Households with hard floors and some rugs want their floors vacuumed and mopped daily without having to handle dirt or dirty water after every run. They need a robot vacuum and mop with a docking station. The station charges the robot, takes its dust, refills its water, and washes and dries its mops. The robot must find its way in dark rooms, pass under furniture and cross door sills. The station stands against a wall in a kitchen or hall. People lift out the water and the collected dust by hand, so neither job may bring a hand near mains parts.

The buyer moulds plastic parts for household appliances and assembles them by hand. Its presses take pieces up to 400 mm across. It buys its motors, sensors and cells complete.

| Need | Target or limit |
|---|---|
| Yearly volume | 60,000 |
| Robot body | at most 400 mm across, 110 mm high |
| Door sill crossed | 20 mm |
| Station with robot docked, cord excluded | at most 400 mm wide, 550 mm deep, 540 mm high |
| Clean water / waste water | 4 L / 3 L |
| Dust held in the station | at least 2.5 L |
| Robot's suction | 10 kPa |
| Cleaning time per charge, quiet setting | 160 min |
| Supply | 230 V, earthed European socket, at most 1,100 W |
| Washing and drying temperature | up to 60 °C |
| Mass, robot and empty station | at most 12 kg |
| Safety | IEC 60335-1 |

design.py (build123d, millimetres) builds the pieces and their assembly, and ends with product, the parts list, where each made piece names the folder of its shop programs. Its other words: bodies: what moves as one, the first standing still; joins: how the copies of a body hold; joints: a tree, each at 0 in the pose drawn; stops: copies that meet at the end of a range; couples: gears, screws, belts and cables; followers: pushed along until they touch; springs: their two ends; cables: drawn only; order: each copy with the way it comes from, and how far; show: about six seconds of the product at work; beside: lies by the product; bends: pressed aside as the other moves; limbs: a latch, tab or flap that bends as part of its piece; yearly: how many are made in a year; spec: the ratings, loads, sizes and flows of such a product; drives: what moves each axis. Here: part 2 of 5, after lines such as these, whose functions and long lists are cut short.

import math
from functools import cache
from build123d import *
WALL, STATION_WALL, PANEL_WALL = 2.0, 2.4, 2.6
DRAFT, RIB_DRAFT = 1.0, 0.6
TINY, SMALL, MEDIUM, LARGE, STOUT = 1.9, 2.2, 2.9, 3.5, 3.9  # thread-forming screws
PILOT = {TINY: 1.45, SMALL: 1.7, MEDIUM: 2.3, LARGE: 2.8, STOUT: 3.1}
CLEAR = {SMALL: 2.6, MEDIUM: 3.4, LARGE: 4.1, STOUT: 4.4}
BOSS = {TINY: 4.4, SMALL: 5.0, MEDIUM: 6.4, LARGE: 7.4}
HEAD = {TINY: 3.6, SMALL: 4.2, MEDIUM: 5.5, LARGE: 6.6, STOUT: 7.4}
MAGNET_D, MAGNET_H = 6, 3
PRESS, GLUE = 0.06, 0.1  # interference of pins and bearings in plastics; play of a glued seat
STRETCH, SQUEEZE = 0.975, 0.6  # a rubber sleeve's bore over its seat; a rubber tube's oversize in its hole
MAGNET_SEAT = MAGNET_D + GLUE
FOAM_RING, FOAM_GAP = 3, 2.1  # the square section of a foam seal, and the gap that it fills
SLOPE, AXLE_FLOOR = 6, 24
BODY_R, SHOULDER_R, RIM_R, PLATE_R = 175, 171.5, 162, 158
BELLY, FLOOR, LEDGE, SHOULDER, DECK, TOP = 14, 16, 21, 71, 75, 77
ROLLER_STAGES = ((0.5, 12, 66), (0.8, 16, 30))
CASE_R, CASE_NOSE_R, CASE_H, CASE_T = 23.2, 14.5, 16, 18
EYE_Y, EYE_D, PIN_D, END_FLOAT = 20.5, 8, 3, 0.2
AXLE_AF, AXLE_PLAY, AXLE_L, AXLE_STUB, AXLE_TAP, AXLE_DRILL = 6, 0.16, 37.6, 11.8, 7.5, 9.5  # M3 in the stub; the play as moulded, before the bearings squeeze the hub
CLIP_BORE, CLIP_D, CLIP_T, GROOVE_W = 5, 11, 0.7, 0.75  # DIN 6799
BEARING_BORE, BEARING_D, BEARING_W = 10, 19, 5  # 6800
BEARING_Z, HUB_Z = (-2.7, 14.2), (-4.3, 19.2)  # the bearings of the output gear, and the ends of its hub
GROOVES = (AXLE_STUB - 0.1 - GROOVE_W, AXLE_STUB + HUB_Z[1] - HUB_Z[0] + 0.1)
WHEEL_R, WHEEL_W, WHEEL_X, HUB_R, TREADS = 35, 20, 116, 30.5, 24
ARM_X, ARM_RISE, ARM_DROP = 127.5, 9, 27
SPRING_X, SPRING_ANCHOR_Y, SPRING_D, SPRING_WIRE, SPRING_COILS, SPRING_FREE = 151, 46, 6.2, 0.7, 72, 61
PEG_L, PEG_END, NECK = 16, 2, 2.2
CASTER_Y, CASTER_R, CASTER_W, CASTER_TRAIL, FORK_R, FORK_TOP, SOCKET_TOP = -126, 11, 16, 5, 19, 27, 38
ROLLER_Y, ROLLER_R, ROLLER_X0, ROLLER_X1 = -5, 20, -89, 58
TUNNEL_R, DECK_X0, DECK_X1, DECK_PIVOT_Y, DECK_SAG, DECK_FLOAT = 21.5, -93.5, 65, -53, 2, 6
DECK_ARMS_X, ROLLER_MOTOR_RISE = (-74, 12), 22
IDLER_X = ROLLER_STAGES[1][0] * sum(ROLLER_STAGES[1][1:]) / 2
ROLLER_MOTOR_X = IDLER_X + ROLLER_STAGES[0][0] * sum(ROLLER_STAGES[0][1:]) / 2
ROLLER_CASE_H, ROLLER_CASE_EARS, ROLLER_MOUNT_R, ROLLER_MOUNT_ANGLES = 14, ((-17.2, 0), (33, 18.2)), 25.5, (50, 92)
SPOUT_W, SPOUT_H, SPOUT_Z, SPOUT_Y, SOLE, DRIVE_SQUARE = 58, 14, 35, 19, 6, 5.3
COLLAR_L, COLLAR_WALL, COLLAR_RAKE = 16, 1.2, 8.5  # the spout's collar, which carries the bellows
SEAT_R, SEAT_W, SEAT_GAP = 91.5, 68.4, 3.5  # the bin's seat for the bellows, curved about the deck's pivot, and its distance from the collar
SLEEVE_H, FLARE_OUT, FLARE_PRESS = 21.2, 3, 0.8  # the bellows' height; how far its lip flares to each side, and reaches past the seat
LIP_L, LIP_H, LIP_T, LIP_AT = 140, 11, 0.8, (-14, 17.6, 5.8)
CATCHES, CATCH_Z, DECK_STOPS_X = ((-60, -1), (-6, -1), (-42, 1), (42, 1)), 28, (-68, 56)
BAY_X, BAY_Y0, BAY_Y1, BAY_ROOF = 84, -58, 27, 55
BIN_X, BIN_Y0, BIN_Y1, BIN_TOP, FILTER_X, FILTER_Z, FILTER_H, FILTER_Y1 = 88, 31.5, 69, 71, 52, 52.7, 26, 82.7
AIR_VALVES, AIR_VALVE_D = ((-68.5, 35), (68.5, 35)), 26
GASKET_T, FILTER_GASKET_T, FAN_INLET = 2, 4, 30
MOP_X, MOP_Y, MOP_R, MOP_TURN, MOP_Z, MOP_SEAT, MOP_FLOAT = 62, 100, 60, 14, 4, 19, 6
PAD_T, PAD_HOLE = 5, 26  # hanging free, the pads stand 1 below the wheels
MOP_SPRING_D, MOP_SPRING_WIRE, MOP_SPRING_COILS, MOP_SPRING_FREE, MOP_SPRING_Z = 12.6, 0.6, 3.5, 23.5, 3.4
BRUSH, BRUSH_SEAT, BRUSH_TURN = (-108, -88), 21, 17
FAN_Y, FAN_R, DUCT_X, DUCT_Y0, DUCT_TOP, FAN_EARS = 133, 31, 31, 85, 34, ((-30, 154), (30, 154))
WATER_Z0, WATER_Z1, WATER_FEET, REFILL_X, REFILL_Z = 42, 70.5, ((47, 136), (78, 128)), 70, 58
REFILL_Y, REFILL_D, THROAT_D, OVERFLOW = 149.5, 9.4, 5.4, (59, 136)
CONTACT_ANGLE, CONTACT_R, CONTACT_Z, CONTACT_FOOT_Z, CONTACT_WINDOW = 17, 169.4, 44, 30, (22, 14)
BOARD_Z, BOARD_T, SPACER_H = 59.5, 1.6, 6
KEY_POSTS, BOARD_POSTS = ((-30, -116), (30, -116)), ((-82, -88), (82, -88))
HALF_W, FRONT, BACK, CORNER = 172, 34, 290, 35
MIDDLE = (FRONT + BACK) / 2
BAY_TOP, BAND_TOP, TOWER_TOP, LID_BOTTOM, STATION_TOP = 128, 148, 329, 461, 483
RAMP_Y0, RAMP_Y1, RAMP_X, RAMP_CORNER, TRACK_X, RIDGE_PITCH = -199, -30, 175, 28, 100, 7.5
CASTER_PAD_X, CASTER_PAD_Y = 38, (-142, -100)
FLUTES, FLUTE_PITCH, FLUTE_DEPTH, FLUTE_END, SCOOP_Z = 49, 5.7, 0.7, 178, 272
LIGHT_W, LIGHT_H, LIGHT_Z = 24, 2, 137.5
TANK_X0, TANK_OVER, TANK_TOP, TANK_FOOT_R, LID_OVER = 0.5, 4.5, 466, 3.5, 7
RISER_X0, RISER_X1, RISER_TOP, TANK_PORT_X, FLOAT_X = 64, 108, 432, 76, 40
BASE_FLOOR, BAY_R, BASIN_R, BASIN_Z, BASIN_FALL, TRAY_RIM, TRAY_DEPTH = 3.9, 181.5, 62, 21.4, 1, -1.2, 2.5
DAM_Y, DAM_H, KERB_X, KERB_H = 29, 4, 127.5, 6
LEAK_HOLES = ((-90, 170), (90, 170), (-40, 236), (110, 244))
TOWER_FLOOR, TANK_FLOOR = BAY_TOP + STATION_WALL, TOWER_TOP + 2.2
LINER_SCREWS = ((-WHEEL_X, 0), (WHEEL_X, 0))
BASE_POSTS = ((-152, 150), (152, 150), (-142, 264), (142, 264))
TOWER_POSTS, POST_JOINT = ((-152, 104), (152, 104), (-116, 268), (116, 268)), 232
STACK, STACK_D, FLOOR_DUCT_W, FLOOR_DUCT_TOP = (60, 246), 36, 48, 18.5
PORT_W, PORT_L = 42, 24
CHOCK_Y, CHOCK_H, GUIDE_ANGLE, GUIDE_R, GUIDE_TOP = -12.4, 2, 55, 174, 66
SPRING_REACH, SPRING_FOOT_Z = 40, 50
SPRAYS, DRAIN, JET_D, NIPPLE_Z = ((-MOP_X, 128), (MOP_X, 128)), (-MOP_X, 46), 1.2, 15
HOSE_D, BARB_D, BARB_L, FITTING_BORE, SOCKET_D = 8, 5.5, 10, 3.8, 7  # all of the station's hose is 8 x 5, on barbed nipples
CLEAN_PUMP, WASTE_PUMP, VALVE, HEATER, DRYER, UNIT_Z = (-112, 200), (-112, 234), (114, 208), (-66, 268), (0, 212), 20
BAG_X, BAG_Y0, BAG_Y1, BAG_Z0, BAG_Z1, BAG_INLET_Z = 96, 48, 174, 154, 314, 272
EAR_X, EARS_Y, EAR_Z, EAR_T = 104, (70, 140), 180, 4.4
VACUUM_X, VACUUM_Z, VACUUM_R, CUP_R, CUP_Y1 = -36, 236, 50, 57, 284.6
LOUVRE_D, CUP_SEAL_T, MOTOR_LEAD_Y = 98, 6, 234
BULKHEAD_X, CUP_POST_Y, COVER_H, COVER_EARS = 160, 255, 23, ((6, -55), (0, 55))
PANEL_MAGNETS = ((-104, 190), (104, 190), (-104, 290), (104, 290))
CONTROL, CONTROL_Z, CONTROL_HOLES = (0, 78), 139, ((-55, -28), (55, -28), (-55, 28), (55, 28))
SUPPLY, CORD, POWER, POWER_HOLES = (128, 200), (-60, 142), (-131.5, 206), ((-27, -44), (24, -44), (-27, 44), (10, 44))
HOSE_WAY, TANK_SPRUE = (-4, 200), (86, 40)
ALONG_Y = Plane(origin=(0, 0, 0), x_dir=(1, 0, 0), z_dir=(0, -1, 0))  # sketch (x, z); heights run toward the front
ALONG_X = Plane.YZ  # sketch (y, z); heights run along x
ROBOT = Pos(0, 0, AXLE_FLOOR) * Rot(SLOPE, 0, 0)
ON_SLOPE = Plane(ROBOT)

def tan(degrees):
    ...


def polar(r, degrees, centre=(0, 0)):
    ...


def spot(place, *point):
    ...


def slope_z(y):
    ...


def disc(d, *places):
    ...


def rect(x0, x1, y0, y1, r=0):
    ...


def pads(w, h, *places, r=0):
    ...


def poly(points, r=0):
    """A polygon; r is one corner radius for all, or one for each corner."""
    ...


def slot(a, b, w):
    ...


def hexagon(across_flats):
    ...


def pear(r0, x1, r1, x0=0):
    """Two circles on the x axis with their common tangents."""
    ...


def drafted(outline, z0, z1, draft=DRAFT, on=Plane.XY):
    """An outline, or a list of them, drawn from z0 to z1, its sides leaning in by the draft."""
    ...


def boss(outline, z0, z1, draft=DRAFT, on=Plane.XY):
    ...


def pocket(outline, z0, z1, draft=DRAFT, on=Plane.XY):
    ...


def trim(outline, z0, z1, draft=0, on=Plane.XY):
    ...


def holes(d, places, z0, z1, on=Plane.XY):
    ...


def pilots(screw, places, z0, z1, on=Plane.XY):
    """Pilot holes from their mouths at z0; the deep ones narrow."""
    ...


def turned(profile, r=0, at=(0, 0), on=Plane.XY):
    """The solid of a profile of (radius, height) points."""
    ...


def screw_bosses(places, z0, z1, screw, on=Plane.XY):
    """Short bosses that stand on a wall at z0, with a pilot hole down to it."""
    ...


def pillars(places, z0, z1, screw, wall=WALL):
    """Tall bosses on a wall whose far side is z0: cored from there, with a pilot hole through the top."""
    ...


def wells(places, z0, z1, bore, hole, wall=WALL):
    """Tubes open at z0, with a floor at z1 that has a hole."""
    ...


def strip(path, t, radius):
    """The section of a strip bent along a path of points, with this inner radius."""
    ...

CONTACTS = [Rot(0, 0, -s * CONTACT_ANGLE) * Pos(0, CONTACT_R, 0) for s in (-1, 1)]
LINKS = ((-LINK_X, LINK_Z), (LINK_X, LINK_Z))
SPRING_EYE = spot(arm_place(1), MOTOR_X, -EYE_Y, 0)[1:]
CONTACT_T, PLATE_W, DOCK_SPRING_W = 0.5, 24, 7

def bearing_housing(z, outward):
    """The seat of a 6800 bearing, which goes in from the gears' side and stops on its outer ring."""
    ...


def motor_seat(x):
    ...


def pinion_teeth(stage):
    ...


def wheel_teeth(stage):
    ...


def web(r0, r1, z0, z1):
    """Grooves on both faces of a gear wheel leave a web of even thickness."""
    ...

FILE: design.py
def make_axle():
    """The stub, from z = 0, takes a wheel or a mop plate. A wheel's axle has a clip on each side of the output gear; a mop's slides in it, and hangs on one."""
    with BuildPart() as axle:
        boss(hexagon(AXLE_AF), 0, AXLE_L, 0)
        for z in GROOVES:
            pocket(disc(2 * AXLE_AF) - disc(CLIP_BORE), z, z + GROOVE_W, 0)
        add(turned([(0, 0), (1.7, 0), (1.5, 0.2), (1.5, AXLE_TAP), (1.25, AXLE_TAP), (1.25, AXLE_DRILL), (0, AXLE_DRILL + 0.75)]), mode=Mode.SUBTRACT)
    return axle.part


def hub_rim(r):
    return disc(2 * r) + [Rot(0, 0, 60 * k + 30) * pads(2, 2.4, (r, 0)) for k in range(6)]


WHEEL_INSET = ARM_X - WHEEL_X + WHEEL_W / 2
HUB_SEAT, HUB_FLOOR = WHEEL_INSET + HUB_Z[0] - AXLE_STUB, 2.4


def make_wheel_hub():
    """Dished, so that it covers the gear case's bearing. A screw draws it onto the end of the axle."""
    top = WHEEL_W - 4
    with BuildPart() as hub:
        boss(hub_rim(HUB_R), WHEEL_W, 0, RIB_DRAFT)
        pocket(disc(2 * HUB_R - 2 * WALL), WHEEL_W, WALL, RIB_DRAFT)
        boss(disc(11), WALL, top)
        boss([Rot(0, 0, 60 * k) * rect(4.5, HUB_R - 1.2, -0.8, 0.8) for k in range(6)], WALL, 11, RIB_DRAFT)
        pocket(hexagon(AXLE_AF + 0.1), HUB_SEAT, top, -RIB_DRAFT)
        pocket(disc(6.6), HUB_SEAT - HUB_FLOOR, 0, -DRAFT)
        holes(3.3, [(0, 0)], 0, HUB_SEAT)
    return hub.part


def make_tyre():
    block = poly([(WHEEL_R - 2.6, -3), (WHEEL_R + 1, -2.4), (WHEEL_R + 1, 2.4), (WHEEL_R - 2.6, 3)]) & disc(2 * WHEEL_R)
    with BuildPart() as tyre:
        for row in (0, 1):
            boss(disc(2 * WHEEL_R - 4) + [Rot(0, 0, 360 * (k + row / 2) / TREADS) * block for k in range(TREADS)], row * WHEEL_W / 2, (row + 1) * WHEEL_W / 2, 0)
        pocket(hub_rim(STRETCH * HUB_R), WHEEL_W, 0, RIB_DRAFT)
    return tyre.part


SPRING_ENDS = (SPRING_EYE[0] - (NECK + SPRING_WIRE) / 2, SPRING_ANCHOR_Y + (NECK + SPRING_WIRE) / 2)
SPRING_L = SPRING_ENDS[1] - SPRING_ENDS[0]


def make_wheel_spring():
    r = (SPRING_D - SPRING_WIRE) / 2
    hooks = (0, r), (0, SPRING_L - r)
    with BuildPart() as spring:
        boss(disc(SPRING_D) - disc(SPRING_D - 2 * SPRING_WIRE), 1.4 * r, SPRING_L - 1.4 * r, 0)
        boss(disc(SPRING_D, *hooks) - disc(SPRING_D - 2 * SPRING_WIRE, *hooks), -SPRING_WIRE / 2, SPRING_WIRE / 2, 0, ALONG_Y)
        trim(pads(2 * SPRING_D, 2 * SPRING_D), 0, SPRING_L)
    return spring.part


def caster_axle_hole():
    return drafted(disc(PIN_D - PRESS, (-CASTER_TRAIL, CASTER_R)), -FORK_R - 2, FORK_R + 2, 0, ALONG_X)


def make_caster_fork():
    """A bowl round the wheel. Its cone rides up a sill until the wheel takes over."""
    sole, knee, reach = (8, 4), (FORK_R - 0.4, BELLY + 0.5), FORK_R - 2.2
    box = lambda grow: rect(-CASTER_W / 2 - 0.15 - grow, CASTER_W / 2 + 0.15 + grow, -2 * FORK_R, CASTER_R - CASTER_TRAIL + 0.8 + grow, 1 + grow)
    hollow = turned([(0, FORK_TOP), (reach + 0.4, FORK_TOP), (reach, knee[1] + 0.8), (sole[0], sole[1] + 2.6), (0, sole[1] + 2.6)])
    with BuildPart() as fork:
        add(turned([(0, FORK_TOP), (FORK_R, FORK_TOP), knee, sole, (0, sole[1])], (0, 0, 5, 5, 0)))
        add(hollow - drafted(box(2), FORK_TOP, 0, -DRAFT)[0], mode=Mode.SUBTRACT)
        pocket(box(0) & disc(2 * reach - 0.4), FORK_TOP - WALL, 0, -RIB_DRAFT)
        add(turned([(0, FORK_TOP), (5, FORK_TOP), (5, FORK_TOP + 0.2), (3.02, FORK_TOP + 0.2), (2.92, SOCKET_TOP + 0.3), (0, SOCKET_TOP + 0.3)]))
        holes(PILOT[MEDIUM], [(0, 0)], FORK_TOP, SOCKET_TOP + 1)
        add(caster_axle_hole(), mode=Mode.SUBTRACT)
    return fork.part


def make_caster_wheel():
    half = CASTER_W / 2
    with BuildPart() as wheel:
        with BuildSketch(Plane.XZ):
            with BuildLine():
                ThreePointArc((CASTER_R - 2, -half), (CASTER_R, 0), (CASTER_R - 2, half))
                Polyline((CASTER_R - 2, half), (PIN_D / 2 + 0.1, half), (PIN_D / 2 + 0.1, -half), (CASTER_R - 2, -half))
            make_face()
        revolve(axis=Axis.Z)
        add([turned([(3.6, s * half), (7.8, s * half), (7.6, s), (3.8, s)]) for s in (-1, 1)], mode=Mode.SUBTRACT)
    return wheel.part


MOP_GEAR_Z = MOP_SEAT + CASE_T - HUB_Z[1]  # the lower end of the output gear
MOP_STUB_Z, MOP_SPRING_L = MOP_GEAR_Z - AXLE_STUB, MOP_GEAR_Z - MOP_SPRING_Z


def make_mop_plate():
    """It is screwed to its axle. The hub guides the spring, and stops the rise against the output gear."""
    rim, hub = MOP_Z + 3.5, MOP_GEAR_Z - MOP_FLOAT
    with BuildPart() as plate:
        add(turned([(0, 1.6), (12, 1.6), (12.4, MOP_Z), (MOP_R - 2, MOP_Z), (MOP_R - 2.2, rim), (MOP_R - 3.8, rim), (MOP_R - 4, MOP_Z + 1.8), (10.6, MOP_Z + 1.8), (10.2, MOP_SPRING_Z),
                    (5.5, MOP_SPRING_Z), (5.3, hub), (0, hub)]))
        boss([Rot(0, 0, 60 * k) * rect(11.5, MOP_R - 3.4, -0.6, 0.6) for k in range(6)], MOP_Z + 1.8, MOP_Z + 3.2, 0)
        pocket(hexagon(AXLE_AF + 0.1), MOP_STUB_Z, hub, -RIB_DRAFT)
        pocket(disc(6.2), MOP_STUB_Z - WALL, 0, -DRAFT)
        holes(3.3, [(0, 0)], 0, MOP_STUB_Z)
        holes(4, [polar(MOP_R - 6.3, 30 * k + 15) for k in range(12)], MOP_Z, MOP_Z + 2)  # the water is flung to the rim, and runs through to the pad there
    return plate.part


def make_mop_spring():
    with BuildPart() as spring:
        boss(disc(MOP_SPRING_D) - disc(MOP_SPRING_D - 2 * MOP_SPRING_WIRE), 0, MOP_SPRING_L, 0)
    return spring.part


def make_mop_pad():
    with BuildPart() as pad:
        boss(disc(2 * MOP_R) - disc(PAD_HOLE), 0, PAD_T, 0)
    return pad.part


BRUSH_ARM, BRUSH_Z, TUFT_END = 50, 2.6, 71


def brush_channels():
    return drafted([Rot(0, 0, 120 * k) * rect(12, BRUSH_ARM + 0.4, -1.3, 1.3) for k in range(3)], BRUSH_Z, BRUSH_Z + 2.6, 3)


def make_side_brush():
    """Its arms are soft, and fold back along a wall."""
    with BuildPart() as brush:
        add(turned([(0, BRUSH_Z + 5.4), (4.6, BRUSH_Z + 5.4), (9.6, BRUSH_Z + 3.6), (10, BRUSH_Z), (12, BRUSH_Z), (11.4, BRUSH_Z + 5), (4, BRUSH_Z + 7.4), (3.8, BRUSH_SEAT - 3.4), (0, BRUSH_SEAT - 3.4)]))
        boss([Rot(0, 0, 120 * k) * rect(10.6, BRUSH_ARM, -2.6, 2.6) for k in range(3)], BRUSH_Z, BRUSH_Z + 4, 2)
        add(brush_channels(), mode=Mode.SUBTRACT)
        pocket(disc(4) & rect(-2, 1.5, -2, 2), BRUSH_SEAT, BRUSH_SEAT - 11.4, 0)
        holes(2.2, [(0, 0)], BRUSH_Z, BRUSH_SEAT)
    return brush.part


# ---------------------------------------------------------------- robot: roller deck
AXIS = (ROLLER_Y, ROLLER_R)
ROLLER_MOUNTS = [polar(ROLLER_MOUNT_R, a, AXIS) for a in ROLLER_MOUNT_ANGLES]
IDLE_BEARING_X = DECK_X0 - 4.4
DECK_PIVOT = (DECK_PIVOT_Y, ROLLER_R)
SPOUT_END = Plane((0, *polar(SEAT_R - SEAT_GAP, COLLAR_RAKE, DECK_PIVOT)), (-1, 0, 0), (0, *polar(1, COLLAR_RAKE)))


def tunnel(z1, x1):
    """The half of the roller's tunnel between its axis and the height z1, with the seat of the 685 bearing."""
    with BuildPart() as half:
        boss(disc(2 * TUNNEL_R + 2 * WALL, AXIS), DECK_X0 - 1, DECK_X1, 0, ALONG_X)
        trim(rect(DECK_X0, x1, -50, 50), ROLLER_R, z1, DRAFT)
        add(drafted(disc(14.6, AXIS), DECK_X0 - 8, DECK_X0 + 1, 0, ALONG_X)[0] & drafted(rect(DECK_X0 - 6.2, 0, -50, 50), ROLLER_R, z1, DRAFT)[0])
    return half.part


def tunnel_room(z1):
    room = drafted(disc(2 * TUNNEL_R, AXIS), DECK_X0, DECK_X1, 0, ALONG_X)[0] & drafted(rect(DECK_X0 + 2.2, DECK_X1 - 2, -50, 50), ROLLER_R, z1, DRAFT)[0]
    seat = drafted(disc(11.04, AXIS), DECK_X0 - 6, DECK_X0 + 2, 0, ALONG_X)[0] & drafted(rect(IDLE_BEARING_X - 0.1, IDLE_BEARING_X + 5.1, -50, 50), ROLLER_R, z1, RIB_DRAFT)[0]
    return [room, seat, *drafted(disc(8.6, AXIS), DECK_X0, DECK_X0 + 3, 0, ALONG_X),
            *drafted(disc(BEARING_D + 4.4, AXIS), DECK_X1 - 3, DECK_X1, 0, ALONG_X)]


def spout_outline(grow=0.0, z=SPOUT_Z):
    return pads(SPOUT_W + 2 * grow, SPOUT_H + 2 * grow, (0, z), r=3 + grow)


def spout_passage():
    return drafted(spout_outline(-COLLAR_WALL), -SPOUT_Y - COLLAR_L, -ROLLER_Y - 2, RIB_DRAFT, ALONG_Y)


def deck_top():
    """The height of the pip that meets the bay's roof when the deck has floated up."""
    reach = ROLLER_Y - DECK_PIVOT_Y + 1
    return ROLLER_R + (BAY_ROOF - ROLLER_R - reach * math.sin(math.radians(DECK_FLOAT))) / math.cos(math.radians(DECK_FLOAT))


def make_roller_deck():
    outer = TUNNEL_R + WALL
    with BuildPart() as deck:
        add(tunnel(BAY_ROOF, DECK_X1 + 5))
        boss(rect(-SPOUT_W / 2 - 1.2, SPOUT_W / 2 + 1.2, ROLLER_Y, SPOUT_Y), ROLLER_R, SPOUT_Z + SPOUT_H / 2 + 0.8, RIB_DRAFT)
        boss(spout_outline(), -SPOUT_Y - COLLAR_L, -SPOUT_Y + 1, -RIB_DRAFT, ALONG_Y)
        pocket(spout_outline(5, 0), 0, COLLAR_L, 0, SPOUT_END)
        boss(pads(10, 4, *[(x, ROLLER_Y + s * (outer - 1.2)) for x, s in CATCHES]), ROLLER_R, CATCH_Z, RIB_DRAFT)
        boss(pads(8, 9, *[(x, ROLLER_Y + outer + 2.5) for x in DECK_STOPS_X]), ROLLER_R, ROLLER_R + WALL, 0)
        boss(pads(1.6, 8, *[(x, ROLLER_Y + outer - 0.5) for x in DECK_STOPS_X]), ROLLER_R, ROLLER_R + 10, RIB_DRAFT)
        boss(pads(10, 2, (-50, ROLLER_Y)), deck_top(), ROLLER_R + TUNNEL_R, -DRAFT)
        for x, out in zip(DECK_ARMS_X, (-1, 1)):
            boss(rect(x - 1.5, x + 1.5, DECK_PIVOT_Y - 2.6, ROLLER_Y - TUNNEL_R + 2), ROLLER_R, ROLLER_R + 7, RIB_DRAFT)
            boss(disc(4, DECK_PIVOT), x - out * 1.4, x + out * 5, 0, ALONG_X)
        for y, z in ROLLER_MOUNTS:
            lug = disc(BOSS[MEDIUM], (y, z)) + poly([(y - 3.15, z), (y - 3.35, z - 10), (y + 3.35, z - 10), (y + 3.15, z)])
            add(drafted(lug, DECK_X1 - 12, DECK_X1, 0, ALONG_X)[0] & drafted(rect(DECK_X1 - 11, DECK_X1 + 5, -50, 50), ROLLER_R, BAY_ROOF)[0])
        add(tunnel_room(BAY_ROOF) + spout_passage() + drafted(disc(PILOT[MEDIUM], *ROLLER_MOUNTS), DECK_X1, DECK_X1 - 9.2, 0, ALONG_X), mode=Mode.SUBTRACT)
    return deck.part


def catch_section(side):
    """A barb with a ramp each way: the guard pulls off by hand."""
    y = TUNNEL_R + WALL + 0.95
    return poly([(ROLLER_Y + side * (y + dy), z) for dy, z in ((0, ROLLER_R), (1.3, ROLLER_R), (1.15, CATCH_Z + 3.4), (0.3, CATCH_Z + 3.4), (-0.75, CATCH_Z + 1), (-0.75, CATCH_Z + 0.6), (0, CATCH_Z - 0.15))])


def make_roller_guard():
    with BuildPart() as guard:
        add(tunnel(SOLE, DECK_X1 - 0.1))
        boss(pads(9, 5, *[(x, ROLLER_Y + s * (TUNNEL_R + 1.9)) for x, s in CATCHES]), ROLLER_R, ROLLER_R - WALL, 0)
        boss(rect(LIP_AT[0] - LIP_L / 2, LIP_AT[0] + LIP_L / 2, LIP_AT[1] - 1.5, LIP_AT[1]), SOLE + 8, SOLE, RIB_DRAFT)  # carries the lip
        add(tunnel_room(SOLE), mode=Mode.SUBTRACT)
        for x, side in CATCHES:
            add(drafted(catch_section(side), x - 5, x + 5, 0, ALONG_X)[0] & drafted(pads(8, 90, (x, 0)), ROLLER_R, CATCH_Z + 4)[0])
    return guard.part


def make_roller_lip():
    with BuildPart() as lip:
        boss(pads(LIP_L, LIP_H, r=1), 0, LIP_T, 0)
    return lip.part


def roller_case_outline(inset=0.0):
    return pear(15.8 - inset, IDLER_X, 20.2 - inset) + pear(20.2 - inset, ROLLER_MOTOR_X, CASE_NOSE_R - inset, IDLER_X)


ROLLER_LUGS = [polar(ROLLER_MOUNT_R, a - 180 + ROLLER_MOTOR_RISE) for a in ROLLER_MOUNT_ANGLES]


def make_roller_gear_case():
    housing, seat = bearing_housing(BEARING_Z[0], -1)
    outline = roller_case_outline() + disc(BOSS[SMALL] + 0.4, *ROLLER_CASE_EARS) + disc(7, *ROLLER_LUGS) + [slot(lug, (8, 0), 2.6) for lug in ROLLER_LUGS]
    with BuildPart() as case:
        boss(outline, ROLLER_CASE_H, 0, RIB_DRAFT)
        pocket(roller_case_outline(WALL), ROLLER_CASE_H, WALL, RIB_DRAFT)
        add([turned(housing), *drafted(disc(6, (IDLER_X, 0)), WALL, 2.8, 0)])
        add([turned(seat), *drafted(disc(PIN_D, (IDLER_X, 0)), 1, 3, 0), *drafted(disc(CLEAR[MEDIUM] + 0.2, *ROLLER_LUGS), ROLLER_CASE_H, 0, RIB_DRAFT), *drafted(disc(PILOT[SMALL], *ROLLER_CASE_EARS), 5, ROLLER_CASE_H, 0)], mode=Mode.SUBTRACT)
        motor_seat(ROLLER_MOTOR_X)
    return case.part


def make_roller_gear_lid():
    top = ROLLER_CASE_H + WALL
    with BuildPart() as lid:
        boss(roller_case_outline() + disc(BOSS[SMALL] + 0.4, *ROLLER_CASE_EARS), ROLLER_CASE_H, top, 3)
        boss(roller_case_outline(WALL + 0.1) - roller_case_outline(WALL + 1.5), ROLLER_CASE_H, ROLLER_CASE_H - 1.2, 4)
        boss(disc(6, (IDLER_X, 0)), ROLLER_CASE_H, 12.5, 0)
        boss(disc(3.2, (-4.7, 0)), ROLLER_CASE_H, 8.7)  # keeps the roller gear in its bearing
        holes(PIN_D + 0.04, [(IDLER_X, 0)], 12, top - 0.9)
        holes(CLEAR[SMALL], ROLLER_CASE_EARS, ROLLER_CASE_H, top)
    return lid.part


def make_idler_gear():
    with BuildPart() as gear:
        add(drafted(pinion_teeth(ROLLER_STAGES[1]), 3, 9, 0) + drafted(wheel_teeth(ROLLER_STAGES[0]), 9, 12.3, 0))
        add([*web(7.8, 14, 9, 12.3), *drafted(disc(PIN_D + 0.1), 3, 13, 0), turned([(2.9, 3), (4.3, 3), (4.2, 8), (3, 8)])], mode=Mode.SUBTRACT)
    return gear.part

def make_roller_gear():
    """Its square socket flares, so that the roller tilts out."""
    z0, r = BEARING_Z[0], (BEARING_BORE + PRESS) / 2
    hub = [(0, z0), (r - 0.3, z0), (r, z0 + 0.3), (r, z0 + BEARING_W), (r + 1, z0 + BEARING_W), (r + 1, 8.5), (0, 8.5)]
    with BuildPart() as gear:
        add([*drafted(wheel_teeth(ROLLER_STAGES[1]), 3, 8.5, 0), turned(hub)])
        socket = pads(DRIVE_SQUARE + 0.2, DRIVE_SQUARE + 0.2, r=0.8)
        add(web(r + 1.2, 9, 3, 8.5) + drafted(socket, 2.5, 8.5, 0) + drafted(socket, 2.5, z0, -4), mode=Mode.SUBTRACT)
    return gear.part


ROLLER_L, TUBE_D, TUBE_WALL, BLADES, BLADE_TWIST, PLUG_FLANGE = ROLLER_X1 - ROLLER_X0, 20, 2, 4, 24, 1.4


def make_roller_tube():
    with BuildPart() as tube:
        boss(disc(TUBE_D) - disc(TUBE_D - 2 * TUBE_WALL), 0, ROLLER_L, 0)
    return tube.part


def make_roller_blades():
    """A rubber sleeve whose blades sweep backward to the lip. The ends of their V lead, which draws dirt to the middle."""
    hub = TUBE_D / 2 + 1.6
    blade = poly([(hub - 0.8, -1), (ROLLER_R - 0.05, -0.55), (ROLLER_R - 0.05, 0.55), (hub - 0.8, 1)]).face()
    with BuildPart() as sleeve:
        boss(disc(2 * hub) - disc(STRETCH * TUBE_D), 0, ROLLER_L, 0)
        for z, turn in ((0, -BLADE_TWIST), (ROLLER_L / 2, BLADE_TWIST)):
            add([Solid.extrude_linear_with_rotation(Pos(0, 0, z) * Rot(0, 0, 360 * (k + 0.5) / BLADES - turn / 2) * blade, (0, 0, z), (0, 0, ROLLER_L / 2), turn) for k in range(BLADES)])
    return sleeve.part


def roller_plug():
    r = TUBE_D / 2 - TUBE_WALL - 0.03
    return turned([(0, PLUG_FLANGE), (r + 4.5, PLUG_FLANGE), (r + 4.5, 0), (r, 0), (r - 0.1, -8), (r - 1.6, -8), (r - 1.7, -0.4), (0, -0.4)])


def make_drive_plug():
    with BuildPart() as plug:
        add(roller_plug())
        boss(pads(DRIVE_SQUARE, DRIVE_SQUARE, r=0.7), DECK_X1 - ROLLER_X1 + 7.5, PLUG_FLANGE, -RIB_DRAFT)
        pocket(disc(2.4), -1, 10)
    return plug.part


def make_idle_plug():
    seat = ROLLER_X0 - IDLE_BEARING_X
    with BuildPart() as plug:
        add([roller_plug(), turned([(0, PLUG_FLANGE), (3.3, PLUG_FLANGE), (3.3, seat - 5), (2.5 + PRESS / 2, seat - 5), (2.5 + PRESS / 2, seat - 0.4), (2.2, seat - 0.1), (0, seat - 0.1)])])
        pocket(disc(2.2), -1, seat - 1.6)
    return plug.part


def seat_round(grow=0.0):
    """The cylinder about the deck's pivot on which the bellows slides."""
    return drafted(disc(2 * (SEAT_R + grow), DECK_PIVOT), -SEAT_W, SEAT_W, 0, ALONG_X)[0]


def make_bellows():
    """It is stretched over the spout's collar. Its thin, flared lip presses on the bin's curved seat, and rings the inlet wherever the deck floats."""
    wide, reach = SPOUT_W + 2.6, SEAT_GAP + FLARE_PRESS
    root = lambda inset: SPOUT_END * pads(wide - 2 * inset, SLEEVE_H - 2 * inset, r=4.3 - inset)
    tip = lambda inset: SPOUT_END.offset(reach) * pads(wide + 2 * (FLARE_OUT - inset), SLEEVE_H + 2 * (reach - inset), r=4.3 + FLARE_OUT - inset)
    with BuildPart() as bellows:
        boss(pads(wide, SLEEVE_H, (0, SPOUT_END.origin.Z), r=4.3), -SPOUT_Y, -SPOUT_Y - COLLAR_L - 1, 0, ALONG_Y)
        pocket(spout_outline(5, 0), 0, COLLAR_L, 0, SPOUT_END)
        loft([root(0.2), tip(0.2)])
        loft([root(1.3), tip(1.1)], mode=Mode.SUBTRACT)
        pocket(spout_outline(-SQUEEZE / 2), -SPOUT_Y, -SPOUT_Y - COLLAR_L, 0, ALONG_Y)
        add(seat_round(FLARE_PRESS), mode=Mode.INTERSECT)
    return bellows.part


# ---------------------------------------------------------------- robot: bin, fan duct, water tank
def bin_section(inset=0.0):
    return rect(inset - BIN_X, BIN_X - inset, FLOOR + inset, BIN_TOP - inset, max(5 - inset, 0.4))


BIN_PLUG = 1.8 + FOAM_GAP


def lead_in(y, z, inward):
    """The chamfer of a lower edge that has to pass a seal."""
    return poly([(y - inward, z - 1), (y + 3 * inward, z - 1), (y - inward, z + 3)])


def bin_inlet():
    return drafted(spout_outline(-1, SPOUT_Z + 2), -BIN_Y0, -BIN_Y1, 0, ALONG_Y)[0] & seat_round(1.8)


def make_bin():
    """The station empties it back through its inlet and the roller's mouth."""
    seat = lambda grow: drafted(rect(-SEAT_W / 2 - grow, SEAT_W / 2 + grow, 0, BIN_TOP), -BIN_Y0, -BIN_Y1, DRAFT, ALONG_Y)[0] & seat_round(grow)
    with BuildPart() as box:
        boss(bin_section(), -BIN_Y1, -BIN_Y0, RIB_DRAFT, ALONG_Y)
        add([drafted(bin_section(1.8), -BIN_Y1, -BIN_Y0 - 1.8, RIB_DRAFT, ALONG_Y)[0] - seat(1.8), seat(0)], mode=Mode.SUBTRACT)
        pocket(bin_section(1.1), -BIN_Y1, -BIN_Y1 + 0.8, 45, ALONG_Y)  # lead-in for the cover's seal
        pocket(lead_in(BIN_Y0, FLOOR, 1), -BIN_X, BIN_X, 0, ALONG_X)
        add(bin_inlet(), mode=Mode.SUBTRACT)
    return box.part


def filter_outline(grow=0.0):
    return pads(2 * (FILTER_X + grow), FILTER_H + 2 * grow, (0, FILTER_Z), r=1 + max(grow, 0))


def fan_window(grow=0.0):
    return pads(2 * (DUCT_X - 5 + grow), FILTER_H - 7 + 2 * grow, (0, FILTER_Z + 1), r=2 + grow)


def make_bin_cover():
    with BuildPart() as cover:
        boss(bin_section() + pads(30, 8, (0, BIN_TOP - 0.5), r=2), -BIN_Y1, -BIN_Y1 - WALL, 0, ALONG_Y)
        boss(bin_section(BIN_PLUG) - bin_section(BIN_PLUG + 1.2), -BIN_Y1, -BIN_Y1 + FOAM_RING + 1, RIB_DRAFT, ALONG_Y)
        boss(filter_outline(1.8), -BIN_Y1 - WALL, -FILTER_Y1, RIB_DRAFT, ALONG_Y)
        pocket(lead_in(FILTER_Y1, FILTER_Z - FILTER_H / 2 - 2.1, -1), -BIN_X, BIN_X, 0, ALONG_X)
        pocket(filter_outline(-SQUEEZE / 2), -BIN_Y1, -FILTER_Y1 + 1.8, RIB_DRAFT, ALONG_Y)
        boss(pads(1.2, FILTER_H, *[(s * (FILTER_X - 0.6), FILTER_Z) for s in (-1, 1)]), -FILTER_Y1 + 1.8, -BIN_Y1 - 8, 0, ALONG_Y)  # seats of the filter
        pocket(fan_window(), -FILTER_Y1, -FILTER_Y1 + 1.8, 0, ALONG_Y)
        ports = disc(AIR_VALVE_D - 4) - disc(7) - [Rot(0, 0, 120 * k) * rect(0, AIR_VALVE_D, -1, 1) for k in range(3)] + disc(3)
        pocket([Pos(*at) * ports for at in AIR_VALVES], -BIN_Y1, -BIN_Y1 - WALL, 0, ALONG_Y)  # the station's suction opens a valve at each end, and the air sweeps the bin
    return cover.part


def make_bin_seal():
    with BuildPart() as seal:
        boss(bin_section(BIN_PLUG - FOAM_RING) - bin_section(BIN_PLUG), 0, FOAM_RING, 0)
    return seal.part


def make_filter_gasket():
    with BuildPart() as gasket:
        boss(fan_window(4) - fan_window(), 0, FILTER_GASKET_T, 0)
    return gasket.part


FAN_Z = DUCT_TOP + 1.5


def duct_mouth():
    return drafted(fan_window(), -DUCT_Y0 + 1, -DUCT_Y0 - 3.4, 0, ALONG_Y)


def make_fan_duct():
    plan = lambda inset: poly([(inset - DUCT_X, DUCT_Y0 + inset), (DUCT_X - inset, DUCT_Y0 + inset), (DUCT_X - inset, FAN_Y + FAN_R - inset), (inset - DUCT_X, FAN_Y + FAN_R - inset)], (3 - inset, 3 - inset, DUCT_X - inset - 0.5, DUCT_X - inset - 0.5))
    shaft = lambda inset: rect(inset - DUCT_X, DUCT_X - inset, DUCT_Y0 + inset, DUCT_Y0 + 16 - inset, 3 - inset)
    with BuildPart() as duct:
        add(drafted(plan(0), FLOOR, DUCT_TOP, RIB_DRAFT) + drafted(shaft(0), FLOOR, BIN_TOP, RIB_DRAFT))
        boss([slot(ear, (0, FAN_Y), 2.2) for ear in FAN_EARS], FLOOR, DUCT_TOP - 1, RIB_DRAFT)
        boss(disc(7, *FAN_EARS), FLOOR, FAN_Z, RIB_DRAFT)
        add(drafted(plan(WALL), FLOOR, DUCT_TOP - WALL, RIB_DRAFT) + drafted(shaft(WALL), FLOOR, BIN_TOP - WALL, RIB_DRAFT), mode=Mode.SUBTRACT)
        add(duct_mouth() + drafted(disc(FAN_INLET, (0, FAN_Y)), DUCT_TOP, DUCT_TOP - WALL, 0), mode=Mode.SUBTRACT)
        pilots(MEDIUM, FAN_EARS, FLOOR, FLOOR + 9)
        pilots(MEDIUM, FAN_EARS, FAN_Z, FAN_Z - 9)
    return duct.part


def make_fan_gasket():
    with BuildPart() as gasket:
        boss(disc(FAN_INLET + 16) - disc(FAN_INLET), 0, GASKET_T, 0)
    return gasket.part


EXHAUST_W, EXHAUST_H, EXHAUST_X, EXHAUST_L, EXHAUST_AT = 22, 20, -36, 58, (FAN_Y - 8, 50)


def make_exhaust():
    with BuildPart() as tube:
        boss(pads(EXHAUST_W, EXHAUST_H) - pads(EXHAUST_W - 3, EXHAUST_H - 3), 0, EXHAUST_L, 0)
    return tube.part


WATER_OUTLET = (42, 122)


def water_plan(inset=0.0):
    outline = poly([(36, 88), (100, 88), (100, 106), (88, 130), (64, 148), (36, 148)], 5)
    return outline if not inset else Face(outline.wire().offset_2d(-inset))


def refill_bore():
    return drafted(disc(REFILL_D - SQUEEZE, (REFILL_X, REFILL_Z)), -REFILL_Y - 1, -REFILL_Y + 13, 0, ALONG_Y)


def make_water_tank():
    with BuildPart() as tank:
        boss(water_plan(), WATER_Z1, WATER_Z0, RIB_DRAFT)
        boss(disc(REFILL_D + 2.6, (REFILL_X, REFILL_Z)), -REFILL_Y, -REFILL_Y + 13, -DRAFT, ALONG_Y)
        pocket(water_plan(1.6), WATER_Z1, WATER_Z0 + 1.6, RIB_DRAFT)
        over_axle = MOP_STUB_Z + AXLE_L + MOP_FLOAT + 1
        boss(disc(CLIP_D + 6.2, (MOP_X, MOP_Y)), over_axle + 1.6, WATER_Z0, -DRAFT)  # the mop's axle rises into this dome
        pocket(disc(CLIP_D + 3, (MOP_X, MOP_Y)), over_axle, WATER_Z0, -DRAFT)
        screw_bosses(WATER_FEET, WATER_Z0, WATER_Z0 - 8, MEDIUM)
        boss(disc(3, WATER_OUTLET) + disc(4.8, OVERFLOW), WATER_Z0, WATER_Z0 - 5)
        boss(disc(6, OVERFLOW), WATER_Z0 + 1.6, WATER_Z1 - 3, RIB_DRAFT)  # standpipe: the tank breathes through it, and overflows onto the mop
        pocket(disc(3.4, OVERFLOW), WATER_Z1 - 3, WATER_Z0 - 5, RIB_DRAFT)
        add(refill_bore() + drafted(disc(1, WATER_OUTLET), WATER_Z0 - 5, WATER_Z0 + 2, 0), mode=Mode.SUBTRACT)
    return tank.part


def make_water_tank_lid():
    with BuildPart() as lid:
        boss(water_plan(), WATER_Z1, WATER_Z1 + 1.6, 0)
        boss(water_plan(1.7) - water_plan(2.9), WATER_Z1, WATER_Z1 - 2, 2)
    return lid.part


MAIN_BOARD = [(-112, -67), (-112, -96), (-94, -108), (-62, -108), (-62, -126), (-38, -143), (38, -143), (62, -126), (62, -108), (94, -108), (112, -96), (112, -67)]
KEY_BOARD, CONTROL_BOARD, POWER_BOARD = (72, 24), (124, 70), (64, 96)

# The mouths of the boards' sockets: x, y, and the way they face
MAIN_SOCKETS = {name: (x, MAIN_BOARD[0][1], 90) for name, x in {"right wheel": -98, "right mop": -85, "roller": -71, "speaker": -52, "emitter": 22, "lidar": 33, "fan": 55, "charging": 66.5, "pump": 74.5, "left mop": 85, "left wheel": 98}.items()}
MAIN_SOCKETS |= {"right sensors": (-112, -83, 180), "left sensors": (112, -83, 0), "side brush": (-86, -108, -90), "battery": (86, -108, -90), "obstacle": (-30, -143, -90), "keys": (-22, -84, -90)}
MAIN_SOCKETS |= {"right front cliff": (-62, -120, 180), "left front cliff": (62, -120, 0)}
KEY_SOCKET = (MAIN_SOCKETS["keys"][0], KEY_BOARD[1] / 2, 90)
CONTROL_SOCKETS = {name: (x, CONTROL_BOARD[1] / 2, 90) for name, x in {"clean pump": -46, "waste pump": -37, "thermistor": -28.5, "beacon": -20, "dryer": -6, "contacts": 12, "valve": 26, "receiver": 41}.items()}
CONTROL_SOCKETS |= {name: (-CONTROL_BOARD[0] / 2, y, 180) for name, y in {"relays": 16, "basin": 5}.items()} | {name: (CONTROL_BOARD[0] / 2, y, 0) for name, y in {"levels": 16, "supply": 0, "bag": -14}.items()}
POWER_SOCKETS = {name: (POWER_BOARD[0] / 2, y, 0) for name, y in {"cord": 35.5, "supply": 11.8, "heater": -11.9, "motor": -31.8}.items()} | {"relays": (-18.5, -POWER_BOARD[1] / 2, -90)}


def make_main_board():
    with BuildPart() as board:
        boss(poly(MAIN_BOARD, 2) - disc(3.2, *KEY_POSTS, *BOARD_POSTS), 0, BOARD_T, 0)
    return board.part


def make_key_board():
    with BuildPart() as board:
        boss(pads(*KEY_BOARD, r=2) - disc(3.2, *[(x, 0) for x, _ in KEY_POSTS]), 0, BOARD_T, 0)
    return board.part


# ---------------------------------------------------------------- station: skin
def footprint(inset=0.0):
    return rect(inset - HALF_W, HALF_W - inset, FRONT + inset, BACK - inset, CORNER - inset)


def under_slope(depth=0.0):
    """All that lies deeper than this below the sloping floor."""
    return drafted(pads(900, 900), -depth, -100, 0, ON_SLOPE)[0]


BAY_EDGE_Y = FRONT + CORNER
LINER_UNDER = STATION_WALL / math.cos(math.radians(SLOPE))
BASE_RIM = ((RAMP_Y1, slope_z(RAMP_Y1) - LINER_UNDER), (BAY_EDGE_Y - 4, slope_z(BAY_EDGE_Y - 4) - LINER_UNDER), (BAY_EDGE_Y, BAY_TOP), (BACK + 5, BAY_TOP))
LINER_RIM = ((RAMP_Y1, slope_z(RAMP_Y1)), (BAY_EDGE_Y + 3, slope_z(BAY_EDGE_Y + 3)), (BAY_EDGE_Y + 7, BAY_TOP), (BACK, BAY_TOP))
TOWER_RIM = ((FRONT - 5, BAND_TOP), (BAY_EDGE_Y - 7, BAND_TOP), (BAY_EDGE_Y - 0.5, TOWER_TOP - STATION_WALL), (BACK + 5, TOWER_TOP - STATION_WALL))
DOCK_PORT = spot(ROBOT, 0, ROLLER_Y, 0)[:2]
DOCK_CONTACTS = [spot(ROBOT * place, 0, CONTACT_T, CONTACT_Z) for place in CONTACTS]
DOCK_SPRINGS = [Pos(x, y, SPRING_FOOT_Z) * Rot(0, 0, -s * CONTACT_ANGLE) * Pos(0, SPRING_REACH, 0) for s, (x, y, _) in zip((-1, 1), DOCK_CONTACTS)]
DOCK_REFILL = spot(ROBOT, REFILL_X, REFILL_Y - 3, REFILL_Z)  # the middle of the valve's throat
NOZZLE_SEAT = DOCK_REFILL[1] + 33.5
DOCK_LINKS = [spot(ROBOT, x, BODY_R, z)[::2] for x, z in LINKS]
UNIT_FEET = [(x + s * 30, y) for x, y in (CLEAN_PUMP, WASTE_PUMP, VALVE, HEATER, DRYER) for s in (-1, 1)]
SPRING_FEET = [spot(place, 0, 8, 0)[:2] for place in DOCK_SPRINGS]
RAMP_HOOKS_X = (-60, 60)
NIPPLES = [spot(ROBOT, *at, 0)[:2] for at in (*SPRAYS, DRAIN)]
BASIN = Pos(0, MOP_Y - BASIN_R, BASIN_Z) * Rot(BASIN_FALL, 0, 0) * Pos(0, BASIN_R - MOP_Y, 0)  # the basin's floor
SLOPE_ALONG_X = Plane(ROBOT * Location(ALONG_X))


def below(rim):
    """The side outline of all that lies under a rim of (y, z) points."""
    return poly([*rim, (rim[-1][0], -10), (rim[0][0], -10)])


def tongue_room():
    return drafted(pads(28, 18, *[(x, RAMP_Y1 - 4) for x in RAMP_HOOKS_X]), BASE_FLOOR, 30, -3)


def make_base():
    bottom = BASE_FLOOR - STATION_WALL
    plan = lambda inset: poly([(inset - HALF_W, RAMP_Y1 + inset), (HALF_W - inset, RAMP_Y1 + inset), (HALF_W - inset, BACK - inset), (inset - HALF_W, BACK - inset)],
                              (5 - inset, 5 - inset, CORNER - inset, CORNER - inset))
    with BuildPart() as base:
        boss(plan(0), BAY_TOP, bottom, RIB_DRAFT)
        pocket(plan(STATION_WALL), BAY_TOP, BASE_FLOOR, RIB_DRAFT)
        trim(below(BASE_RIM), -2 * HALF_W, 2 * HALF_W, on=ALONG_X)
        wells(BASE_POSTS, bottom, BAY_TOP - 11, 9, PILOT[LARGE], STATION_WALL)
        screw_bosses(BASE_POSTS, BAY_TOP - 11, BAY_TOP, LARGE)
        wells(LINER_SCREWS, bottom, 11, HEAD[LARGE] + 1.4, CLEAR[LARGE], STATION_WALL)  # they carry the robot's wheels
        screw_bosses(UNIT_FEET, BASE_FLOOR, UNIT_Z, LARGE)
        pillars(SPRING_FEET, bottom, SPRING_FOOT_Z, MEDIUM, STATION_WALL)
        boss(pads(28, 14, *[(x, RAMP_Y1 - 5) for x in RAMP_HOOKS_X], r=3), BASE_FLOOR, bottom, 0)  # tongues and pegs for the ramp
        boss(floor_duct_plan(WALL + 0.1) - floor_duct_plan(WALL + 1.3), BASE_FLOOR, BASE_FLOOR + 1.5, 3)  # register of the duct
        add(tongue_room(), mode=Mode.SUBTRACT)
        holes(5, LEAK_HOLES, bottom, BASE_FLOOR)  # a leak runs out here, well below the heater
        boss(disc(8, *[(x, RAMP_Y1 - 7) for x in RAMP_HOOKS_X]), BASE_FLOOR, 13, 2)
        pocket(disc(4.4, *[(x, RAMP_Y1 - 7) for x in RAMP_HOOKS_X]), bottom, 11, 2)
    return base.part


def basin_outline(grow=0.0):
    r = BASIN_R + grow
    return poly([(-MOP_X - r, MOP_Y - r), (MOP_X + r, MOP_Y - r), (MOP_X + r, MOP_Y + r), (-MOP_X - r, MOP_Y + r)], (8 + grow, 8 + grow, r, r))


def port_outline(grow=0.0):
    return pads(PORT_W + 2 * grow, PORT_L + 2 * grow, r=3 + grow)


def dam(depth, half):
    """The ridge before the basin, or what lies so deep under its skin. The floating mops ride over it."""
    run, foot = DAM_H / tan(30), -1.2 * depth
    return drafted(poly([(DAM_Y - 1 - run, foot), (DAM_Y + 1 + run, foot), (DAM_Y + 1, foot + DAM_H), (DAM_Y - 1, foot + DAM_H)]), -half, half, 0, SLOPE_ALONG_X)


def liner_openings():
    """Windows for the contacts and the drying air, seats for the nozzle and the infrared link."""
    windows = pads(14, 14, *[(x * BAY_R / CONTACT_R + math.copysign(1.5, x), z) for x, _, z in DOCK_CONTACTS], r=2) + pads(40, 10, (DRYER[0], 53), r=3)
    seats = disc(10 - SQUEEZE, DOCK_REFILL[::2]) + disc(10 + GLUE, *DOCK_LINKS)
    return drafted(windows, -BAY_R - 8, -BAY_R + 22, DRAFT, ALONG_Y) + drafted(seats, -BAY_R - 8, -BAY_R + 22, 0, ALONG_Y)


def make_bay_liner():
    lean = (BAY_TOP - slope_z(BAY_EDGE_Y)) * tan(RIB_DRAFT)
    with BuildPart() as liner:
        boss(disc(2 * (BAY_R + lean + 2.2), (0, -1)), BAY_TOP, 0, RIB_DRAFT)
        trim(rect(3.7 - HALF_W, HALF_W - 3.7, BAY_EDGE_Y - 5, BACK), 0, BAY_TOP)
        boss(rect(1 - HALF_W, HALF_W - 1, RAMP_Y1, BAY_EDGE_Y - 5), 0, slope_z(BAY_EDGE_Y), 0)
        trim(below(LINER_RIM), -2 * HALF_W, 2 * HALF_W, on=ALONG_X)
        add(drafted(disc(2 * (BAY_R + lean), (0, -1)), BAY_TOP, 0, RIB_DRAFT)[0] - under_slope(), mode=Mode.SUBTRACT)
        # Kerbs steer the wheels in, chocks before and behind them square the robot, and two ribs centre its body
        boss([slot(polar(GUIDE_R + 0.9, 90 + s * GUIDE_ANGLE), polar(BAY_R, 90 + s * GUIDE_ANGLE), 1.8) for s in (-1, 1)], GUIDE_TOP, 0, -RIB_DRAFT)
        boss(pads(WHEEL_W + 6, 3 * CHOCK_H + 0.6, *[(s * WHEEL_X, y) for s in (-1, 1) for y in (CHOCK_Y, -CHOCK_Y)]), 0, CHOCK_H, 56, ON_SLOPE)
        kerb = [(KERB_X + 7.5, -20), (KERB_X + 1, -5), (KERB_X + 1, BAY_EDGE_Y + 3)]
        add([drafted(strip([(s * x, y) for x, y in kerb], 2, 6), BASIN_Z + 20, BASIN_Z - 5, -RIB_DRAFT)[0] & under_slope(-KERB_H) for s in (-1, 1)] + dam(0, KERB_X + 1))
        add([under_slope(STATION_WALL), *dam(STATION_WALL, KERB_X - 1)], mode=Mode.SUBTRACT)
        # The basin under the wash tray falls to its drain; the jets stand up through the tray
        add(drafted(basin_outline(2.2), -STATION_WALL, 25, -3, Plane(BASIN))[0] & under_slope(STATION_WALL - 0.4))
        add(drafted(basin_outline(), 0, 25, -3, Plane(BASIN))[0] & under_slope(-0.1), mode=Mode.SUBTRACT)
        jet_top = slope_z(SPRAYS[0][1]) - TRAY_DEPTH
        boss(disc(SOCKET_D, *NIPPLES), BASIN_Z - 0.5, NIPPLE_Z, RIB_DRAFT)
        boss(disc(SOCKET_D - 0.4, *NIPPLES[:2]), jet_top, BASIN_Z + 1, -DRAFT)
        pocket(disc(FITTING_BORE, *NIPPLES[:2]), NIPPLE_Z, jet_top - WALL)
        pocket(disc(JET_D, *NIPPLES[:2]) + disc(FITTING_BORE + 0.4, NIPPLES[2]), 0, BAY_TOP, 0)
        pocket(Pos(*DOCK_PORT) * port_outline(), slope_z(ROLLER_Y) - 5, slope_z(ROLLER_Y) + 3, -DRAFT)
        screw_bosses(LINER_SCREWS, slope_z(0) - 1.9, 11, LARGE)
        add(drafted(disc(14, DOCK_REFILL[::2]), -NOZZLE_SEAT, -NOZZLE_SEAT + 14, -DRAFT, ALONG_Y)[0] - drafted(disc(2 * BAY_R + 3, (0, -1)), 0, BAY_TOP, 0)[0])  # sleeve of the nozzle
        add(liner_openings(), mode=Mode.SUBTRACT)
    return liner.part


def tongue_notches():
    return drafted(pads(30, 8, *[(x, RAMP_Y1 - 2) for x in RAMP_HOOKS_X]), 0, BASE_FLOOR, 3)


def lip_relief():
    """The ramp's lip stands on its two corners."""
    return drafted(pads(2 * (RAMP_X - RAMP_CORNER), 10, (0, RAMP_Y0)), 0, 0.8, 45)


def make_ramp():
    plan = lambda inset: poly([(inset - RAMP_X, RAMP_Y0 + inset), (RAMP_X - inset, RAMP_Y0 + inset), (HALF_W - inset, RAMP_Y1 - 0.4 - inset), (inset - HALF_W, RAMP_Y1 - 0.4 - inset)],
                              (RAMP_CORNER - inset, RAMP_CORNER - inset, 0, 0))
    lip, ridge = 2.6, 1.2
    middle = [(RAMP_Y0, lip), (CASTER_PAD_Y[0] + 22, slope_z(CASTER_PAD_Y[0] + 22) - 5), (RAMP_Y1, slope_z(RAMP_Y1) - 1)]
    crests = [RAMP_Y0 + 6 + RIDGE_PITCH * k for k in range(int((RAMP_Y1 - RAMP_Y0 - 8) / RIDGE_PITCH) + 1)]
    track = [(RAMP_Y0, lip), *[(y + dy, slope_z(y + dy) - dz) for y in crests for dy, dz in ((-2, ridge), (-0.8, 0), (0.8, 0), (2, ridge))], (RAMP_Y1, slope_z(RAMP_Y1) - ridge)]
    pad = rect(-CASTER_PAD_X, CASTER_PAD_X, *CASTER_PAD_Y, 14)
    with BuildPart() as mound:  # the caster stands here
        boss(pad, 0, -9, -60, ON_SLOPE)
        fillet(mound.faces().sort_by(Axis.Z)[-1].edges(), 10)
    with BuildPart() as room:
        boss(below([(y, z - STATION_WALL) for y, z in middle]), -RAMP_X, RAMP_X, 0, ALONG_X)
        for s in (-1, 1):
            boss(below([(y, slope_z(y) - ridge - 2.2) for y in (RAMP_Y0, RAMP_Y1)]), s * (TRACK_X + 3), s * RAMP_X, 0, ALONG_X)
        boss(pad, -STATION_WALL, -9, -55, ON_SLOPE)
        trim(plan(STATION_WALL), 0, 30, DRAFT)
        pocket(pads(1.9, 100, *[(s * x, RAMP_Y1 - 51) for s in (-1, 1) for x in (20, 84, WHEEL_X, 146)]), 30, 0, RIB_DRAFT)  # ribs
    with BuildPart() as ramp:
        boss(below(middle), -RAMP_X, RAMP_X, 0, ALONG_X)
        for s in (-1, 1):
            boss(below(track), s * TRACK_X, s * RAMP_X, 0, ALONG_X)
            add(drafted(poly([(s * TRACK_X, -0.2), (s * (TRACK_X + 1.2), -0.2), (s * (TRACK_X + 1.2), -9), (s * (TRACK_X - 4), -9)]), -RAMP_Y0 - 3, -RAMP_Y1 - 2, 0, Plane(ROBOT * Location(ALONG_Y))))
        add(mound.part)
        trim(plan(0), 0, 30, DRAFT)
        add(room.part, mode=Mode.SUBTRACT)
        pegs = [(x, RAMP_Y1 - 7) for x in RAMP_HOOKS_X]
        boss(disc(12, *pegs), slope_z(RAMP_Y1 - 7) - 3.4, BASE_FLOOR)  # sockets on the base's pegs
        pocket(disc(8.4, *pegs), BASE_FLOOR, slope_z(RAMP_Y1 - 7) - 4.6)
        add(tongue_notches() + lip_relief(), mode=Mode.SUBTRACT)
    return ramp.part


def tower_body(inset=0.0, z0=BAY_TOP, z1=TOWER_TOP + 5):
    return drafted(footprint(inset - (z0 - BAY_TOP) * tan(RIB_DRAFT)), z0, z1, -RIB_DRAFT)[0]


def light_slot():
    return drafted(pads(LIGHT_W, LIGHT_H, (0, LIGHT_Z), r=0.9), -FRONT + 2, -FRONT - 4, 0, ALONG_Y)


def tower_openings():
    """Exhaust louvres and the cord's hole."""
    louvres = [pads(2 * math.sqrt((LOUVRE_D / 2 - 1) ** 2 - (7 * abs(k) + 1.5) ** 2), 3.4, (VACUUM_X, VACUUM_Z + 7 * k), r=1.6) for k in range(-6, 7)]
    return drafted([*louvres, disc(11.1, CORD)], -BACK - 4, -BACK + 4, 0, ALONG_Y)


CONTROL_SCREWS = [(CONTROL[0] + x, CONTROL[1] + y) for x, y in CONTROL_HOLES]
POWER_SCREWS = [(POWER[0] + x, POWER[1] + y) for x, y in POWER_HOLES]
COVER_FEET = [(POWER[0] + x, POWER[1] + y) for x, y in COVER_EARS]
SUPPLY_FEET = [(SUPPLY[0], SUPPLY[1] + s * 56) for s in (-1, 1)]


def ear_face(y, side):
    """The height of the bag chamber's drafted side flange: its underside (-1) or its top (1)."""
    return EAR_Z + side * (EAR_T / 2 - (y - BAG_Y0 - STATION_WALL) * tan(RIB_DRAFT))


def make_tower():
    with BuildPart() as tower:
        add(tower_body())
        add(tower_body(STATION_WALL, TOWER_FLOOR), mode=Mode.SUBTRACT)
        trim(below(TOWER_RIM), -2 * HALF_W, 2 * HALF_W, on=ALONG_X)
        fillet(tower.faces().sort_by(Axis.Z)[0].edges(), 0.6)
        wells(TOWER_POSTS, BAY_TOP, POST_JOINT - 11, 9, PILOT[LARGE], STATION_WALL)
        screw_bosses(TOWER_POSTS, POST_JOINT - 11, POST_JOINT, LARGE)
        for y in EARS_Y:
            pillars([(-EAR_X, y), (EAR_X, y)], BAY_TOP, ear_face(y - 3, -1), LARGE, STATION_WALL)
        screw_bosses(CONTROL_SCREWS + POWER_SCREWS + COVER_FEET, TOWER_FLOOR, CONTROL_Z, MEDIUM)
        screw_bosses(SUPPLY_FEET, TOWER_FLOOR, CONTROL_Z + 2, LARGE)
        under_cup = VACUUM_Z - CUP_R + (CUP_POST_Y - 6 - CUP_Y0) * tan(DRAFT) - 0.1
        boss(disc(12, (VACUUM_X, CUP_POST_Y)), under_cup, TOWER_FLOOR, -DRAFT)  # carries the emptying motor
        pocket(disc(7.6, (VACUUM_X, CUP_POST_Y)), under_cup - STATION_WALL, BAY_TOP - 1, -DRAFT)
        holes(CLEAR[LARGE], BASE_POSTS, BAY_TOP, TOWER_FLOOR)
        holes(STACK_D + 1, [STACK], BAY_TOP, TOWER_FLOOR)
        pocket(pads(88, 24, HOSE_WAY, r=10), BAY_TOP, TOWER_FLOOR, 0)
        add(light_slot() + tower_openings(), mode=Mode.SUBTRACT)
    return tower.part


PANEL_EDGE = ((TOWER_RIM[1][0] - 0.4, BAND_TOP + 0.5), (TOWER_RIM[2][0] - 0.4, TOWER_RIM[2][1] - 0.3))


def make_front_panel():
    wall, lean = PANEL_WALL, tan(RIB_DRAFT)
    radius = (FLUTE_PITCH - 0.5) ** 2 / (8 * FLUTE_DEPTH) + FLUTE_DEPTH / 2
    face_y = lambda z: FRONT - (z - BAY_TOP) * lean
    start, end = Vector(0, face_y(FLUTE_END) - radius - 0.05, FLUTE_END), Vector(0, face_y(TOWER_TOP) - radius + FLUTE_DEPTH, TOWER_TOP)
    (_, z0), (_, z1) = PANEL_EDGE
    with BuildPart() as panel:
        add(tower_body())
        add(tower_body(wall), mode=Mode.SUBTRACT)
        trim(poly([(FRONT - 4, z0 + 0.4), *PANEL_EDGE, (FRONT - 4, z1 - 0.4)]), -2 * HALF_W, 2 * HALF_W, on=ALONG_X)
        for s in (-1, 1):  # a flat for the fingers at the top of each side
            flat = [(HALF_W + 0.6, SCOOP_Z + 14), (HALF_W + 0.6, TOWER_TOP + 5), (HALF_W + 9, TOWER_TOP + 5), (HALF_W + 9, SCOOP_Z - 40), (HALF_W + 2.4, SCOOP_Z - 40), (HALF_W + 2.4, SCOOP_Z - 14)]
            pocket(poly([(s * x, z) for x, z in flat]), -BAY_EDGE_Y, -FRONT, -3, ALONG_Y)
        along = (end - start).normalized()
        add([Solid.make_cylinder(radius, (end - start).length, Plane(start + Vector(FLUTE_PITCH * (k - FLUTES // 2), 0, 0), z_dir=along, x_dir=(1, 0, 0))) for k in range(FLUTES)], mode=Mode.SUBTRACT)
        for x, z in PANEL_MAGNETS:
            boss(disc(MAGNET_D + 3, (x, z)), -BAG_Y0, -face_y(z) - wall + 0.3, -DRAFT, ALONG_Y)
            pocket(disc(MAGNET_D - 1, (x, z)), -BAG_Y0, -face_y(z) - wall - 0.1, DRAFT, ALONG_Y)
        holes(MAGNET_SEAT, PANEL_MAGNETS, -BAG_Y0, -BAG_Y0 + MAGNET_H, ALONG_Y)
    return panel.part


TANK_PORTS = ((-TANK_PORT_X, MIDDLE), (TANK_PORT_X, MIDDLE))
TANK_PEGS = ((-FLOAT_X, MIDDLE), (FLOAT_X, MIDDLE))


def make_tank_deck():
    under, flare = TOWER_TOP - STATION_WALL, (TOWER_TOP - BAY_TOP) * tan(RIB_DRAFT)
    with BuildPart() as deck:
        boss(footprint(-flare), under, TOWER_TOP, 0)
        boss(footprint(3.4 - flare) - footprint(5.4 - flare), under, under - 8)  # locates the walls and the panel
        boss(pads(2 * HALF_W - 6, 1.8, (0, MIDDLE - 30), (0, MIDDLE + 68)) + pads(1.8, BACK - FRONT - 6, (-126, MIDDLE), (0, MIDDLE), (126, MIDDLE)), under, under - 8, RIB_DRAFT)
        wells(TOWER_POSTS, TOWER_TOP, POST_JOINT, 9, CLEAR[LARGE], STATION_WALL)
        add([turned([(0, TOWER_TOP), (3.55, TOWER_TOP), (3.45, TOWER_TOP + 9.6), (2.6, TOWER_TOP + 11.5), (0, TOWER_TOP + 11.5)], at=port) for port in TANK_PORTS])  # nipples that open the tanks' valves
        boss(disc(SOCKET_D, *TANK_PORTS), under, under - 4, RIB_DRAFT)
        pocket(disc(FITTING_BORE + 0.2, *TANK_PORTS), under - 4, TOWER_TOP + 12, RIB_DRAFT)
        boss(disc(4.2, *TANK_PEGS), TOWER_TOP, TOWER_TOP + 5, 3)
        pocket(disc(8, *[(s * TANK_SPRUE[0], MIDDLE + s * TANK_SPRUE[1]) for s in (-1, 1)]), TOWER_TOP, TOWER_TOP - 0.6, 20)  # room for the tanks' sprue marks
    return deck.part


TANK_HALF, LID_PLUG = (BACK - FRONT) / 2 + TANK_OVER, 2.2 + FOAM_GAP


def tank_corners(over, x0, corner):
    x1, half, r = HALF_W + over, (BACK - FRONT) / 2 + over, CORNER + over
    return [(x0, -half), (x1, -half), (x1, half), (x0, half)], (corner, r, r, corner)


def tank_plan(over, x0, corner):
    return poly(*tank_corners(over, x0, corner))


def riser_plan(grow=0.0):
    return rect(RISER_X0 - grow, RISER_X1 + 1 + grow, -13 - grow, 13 + grow, 5 + grow)
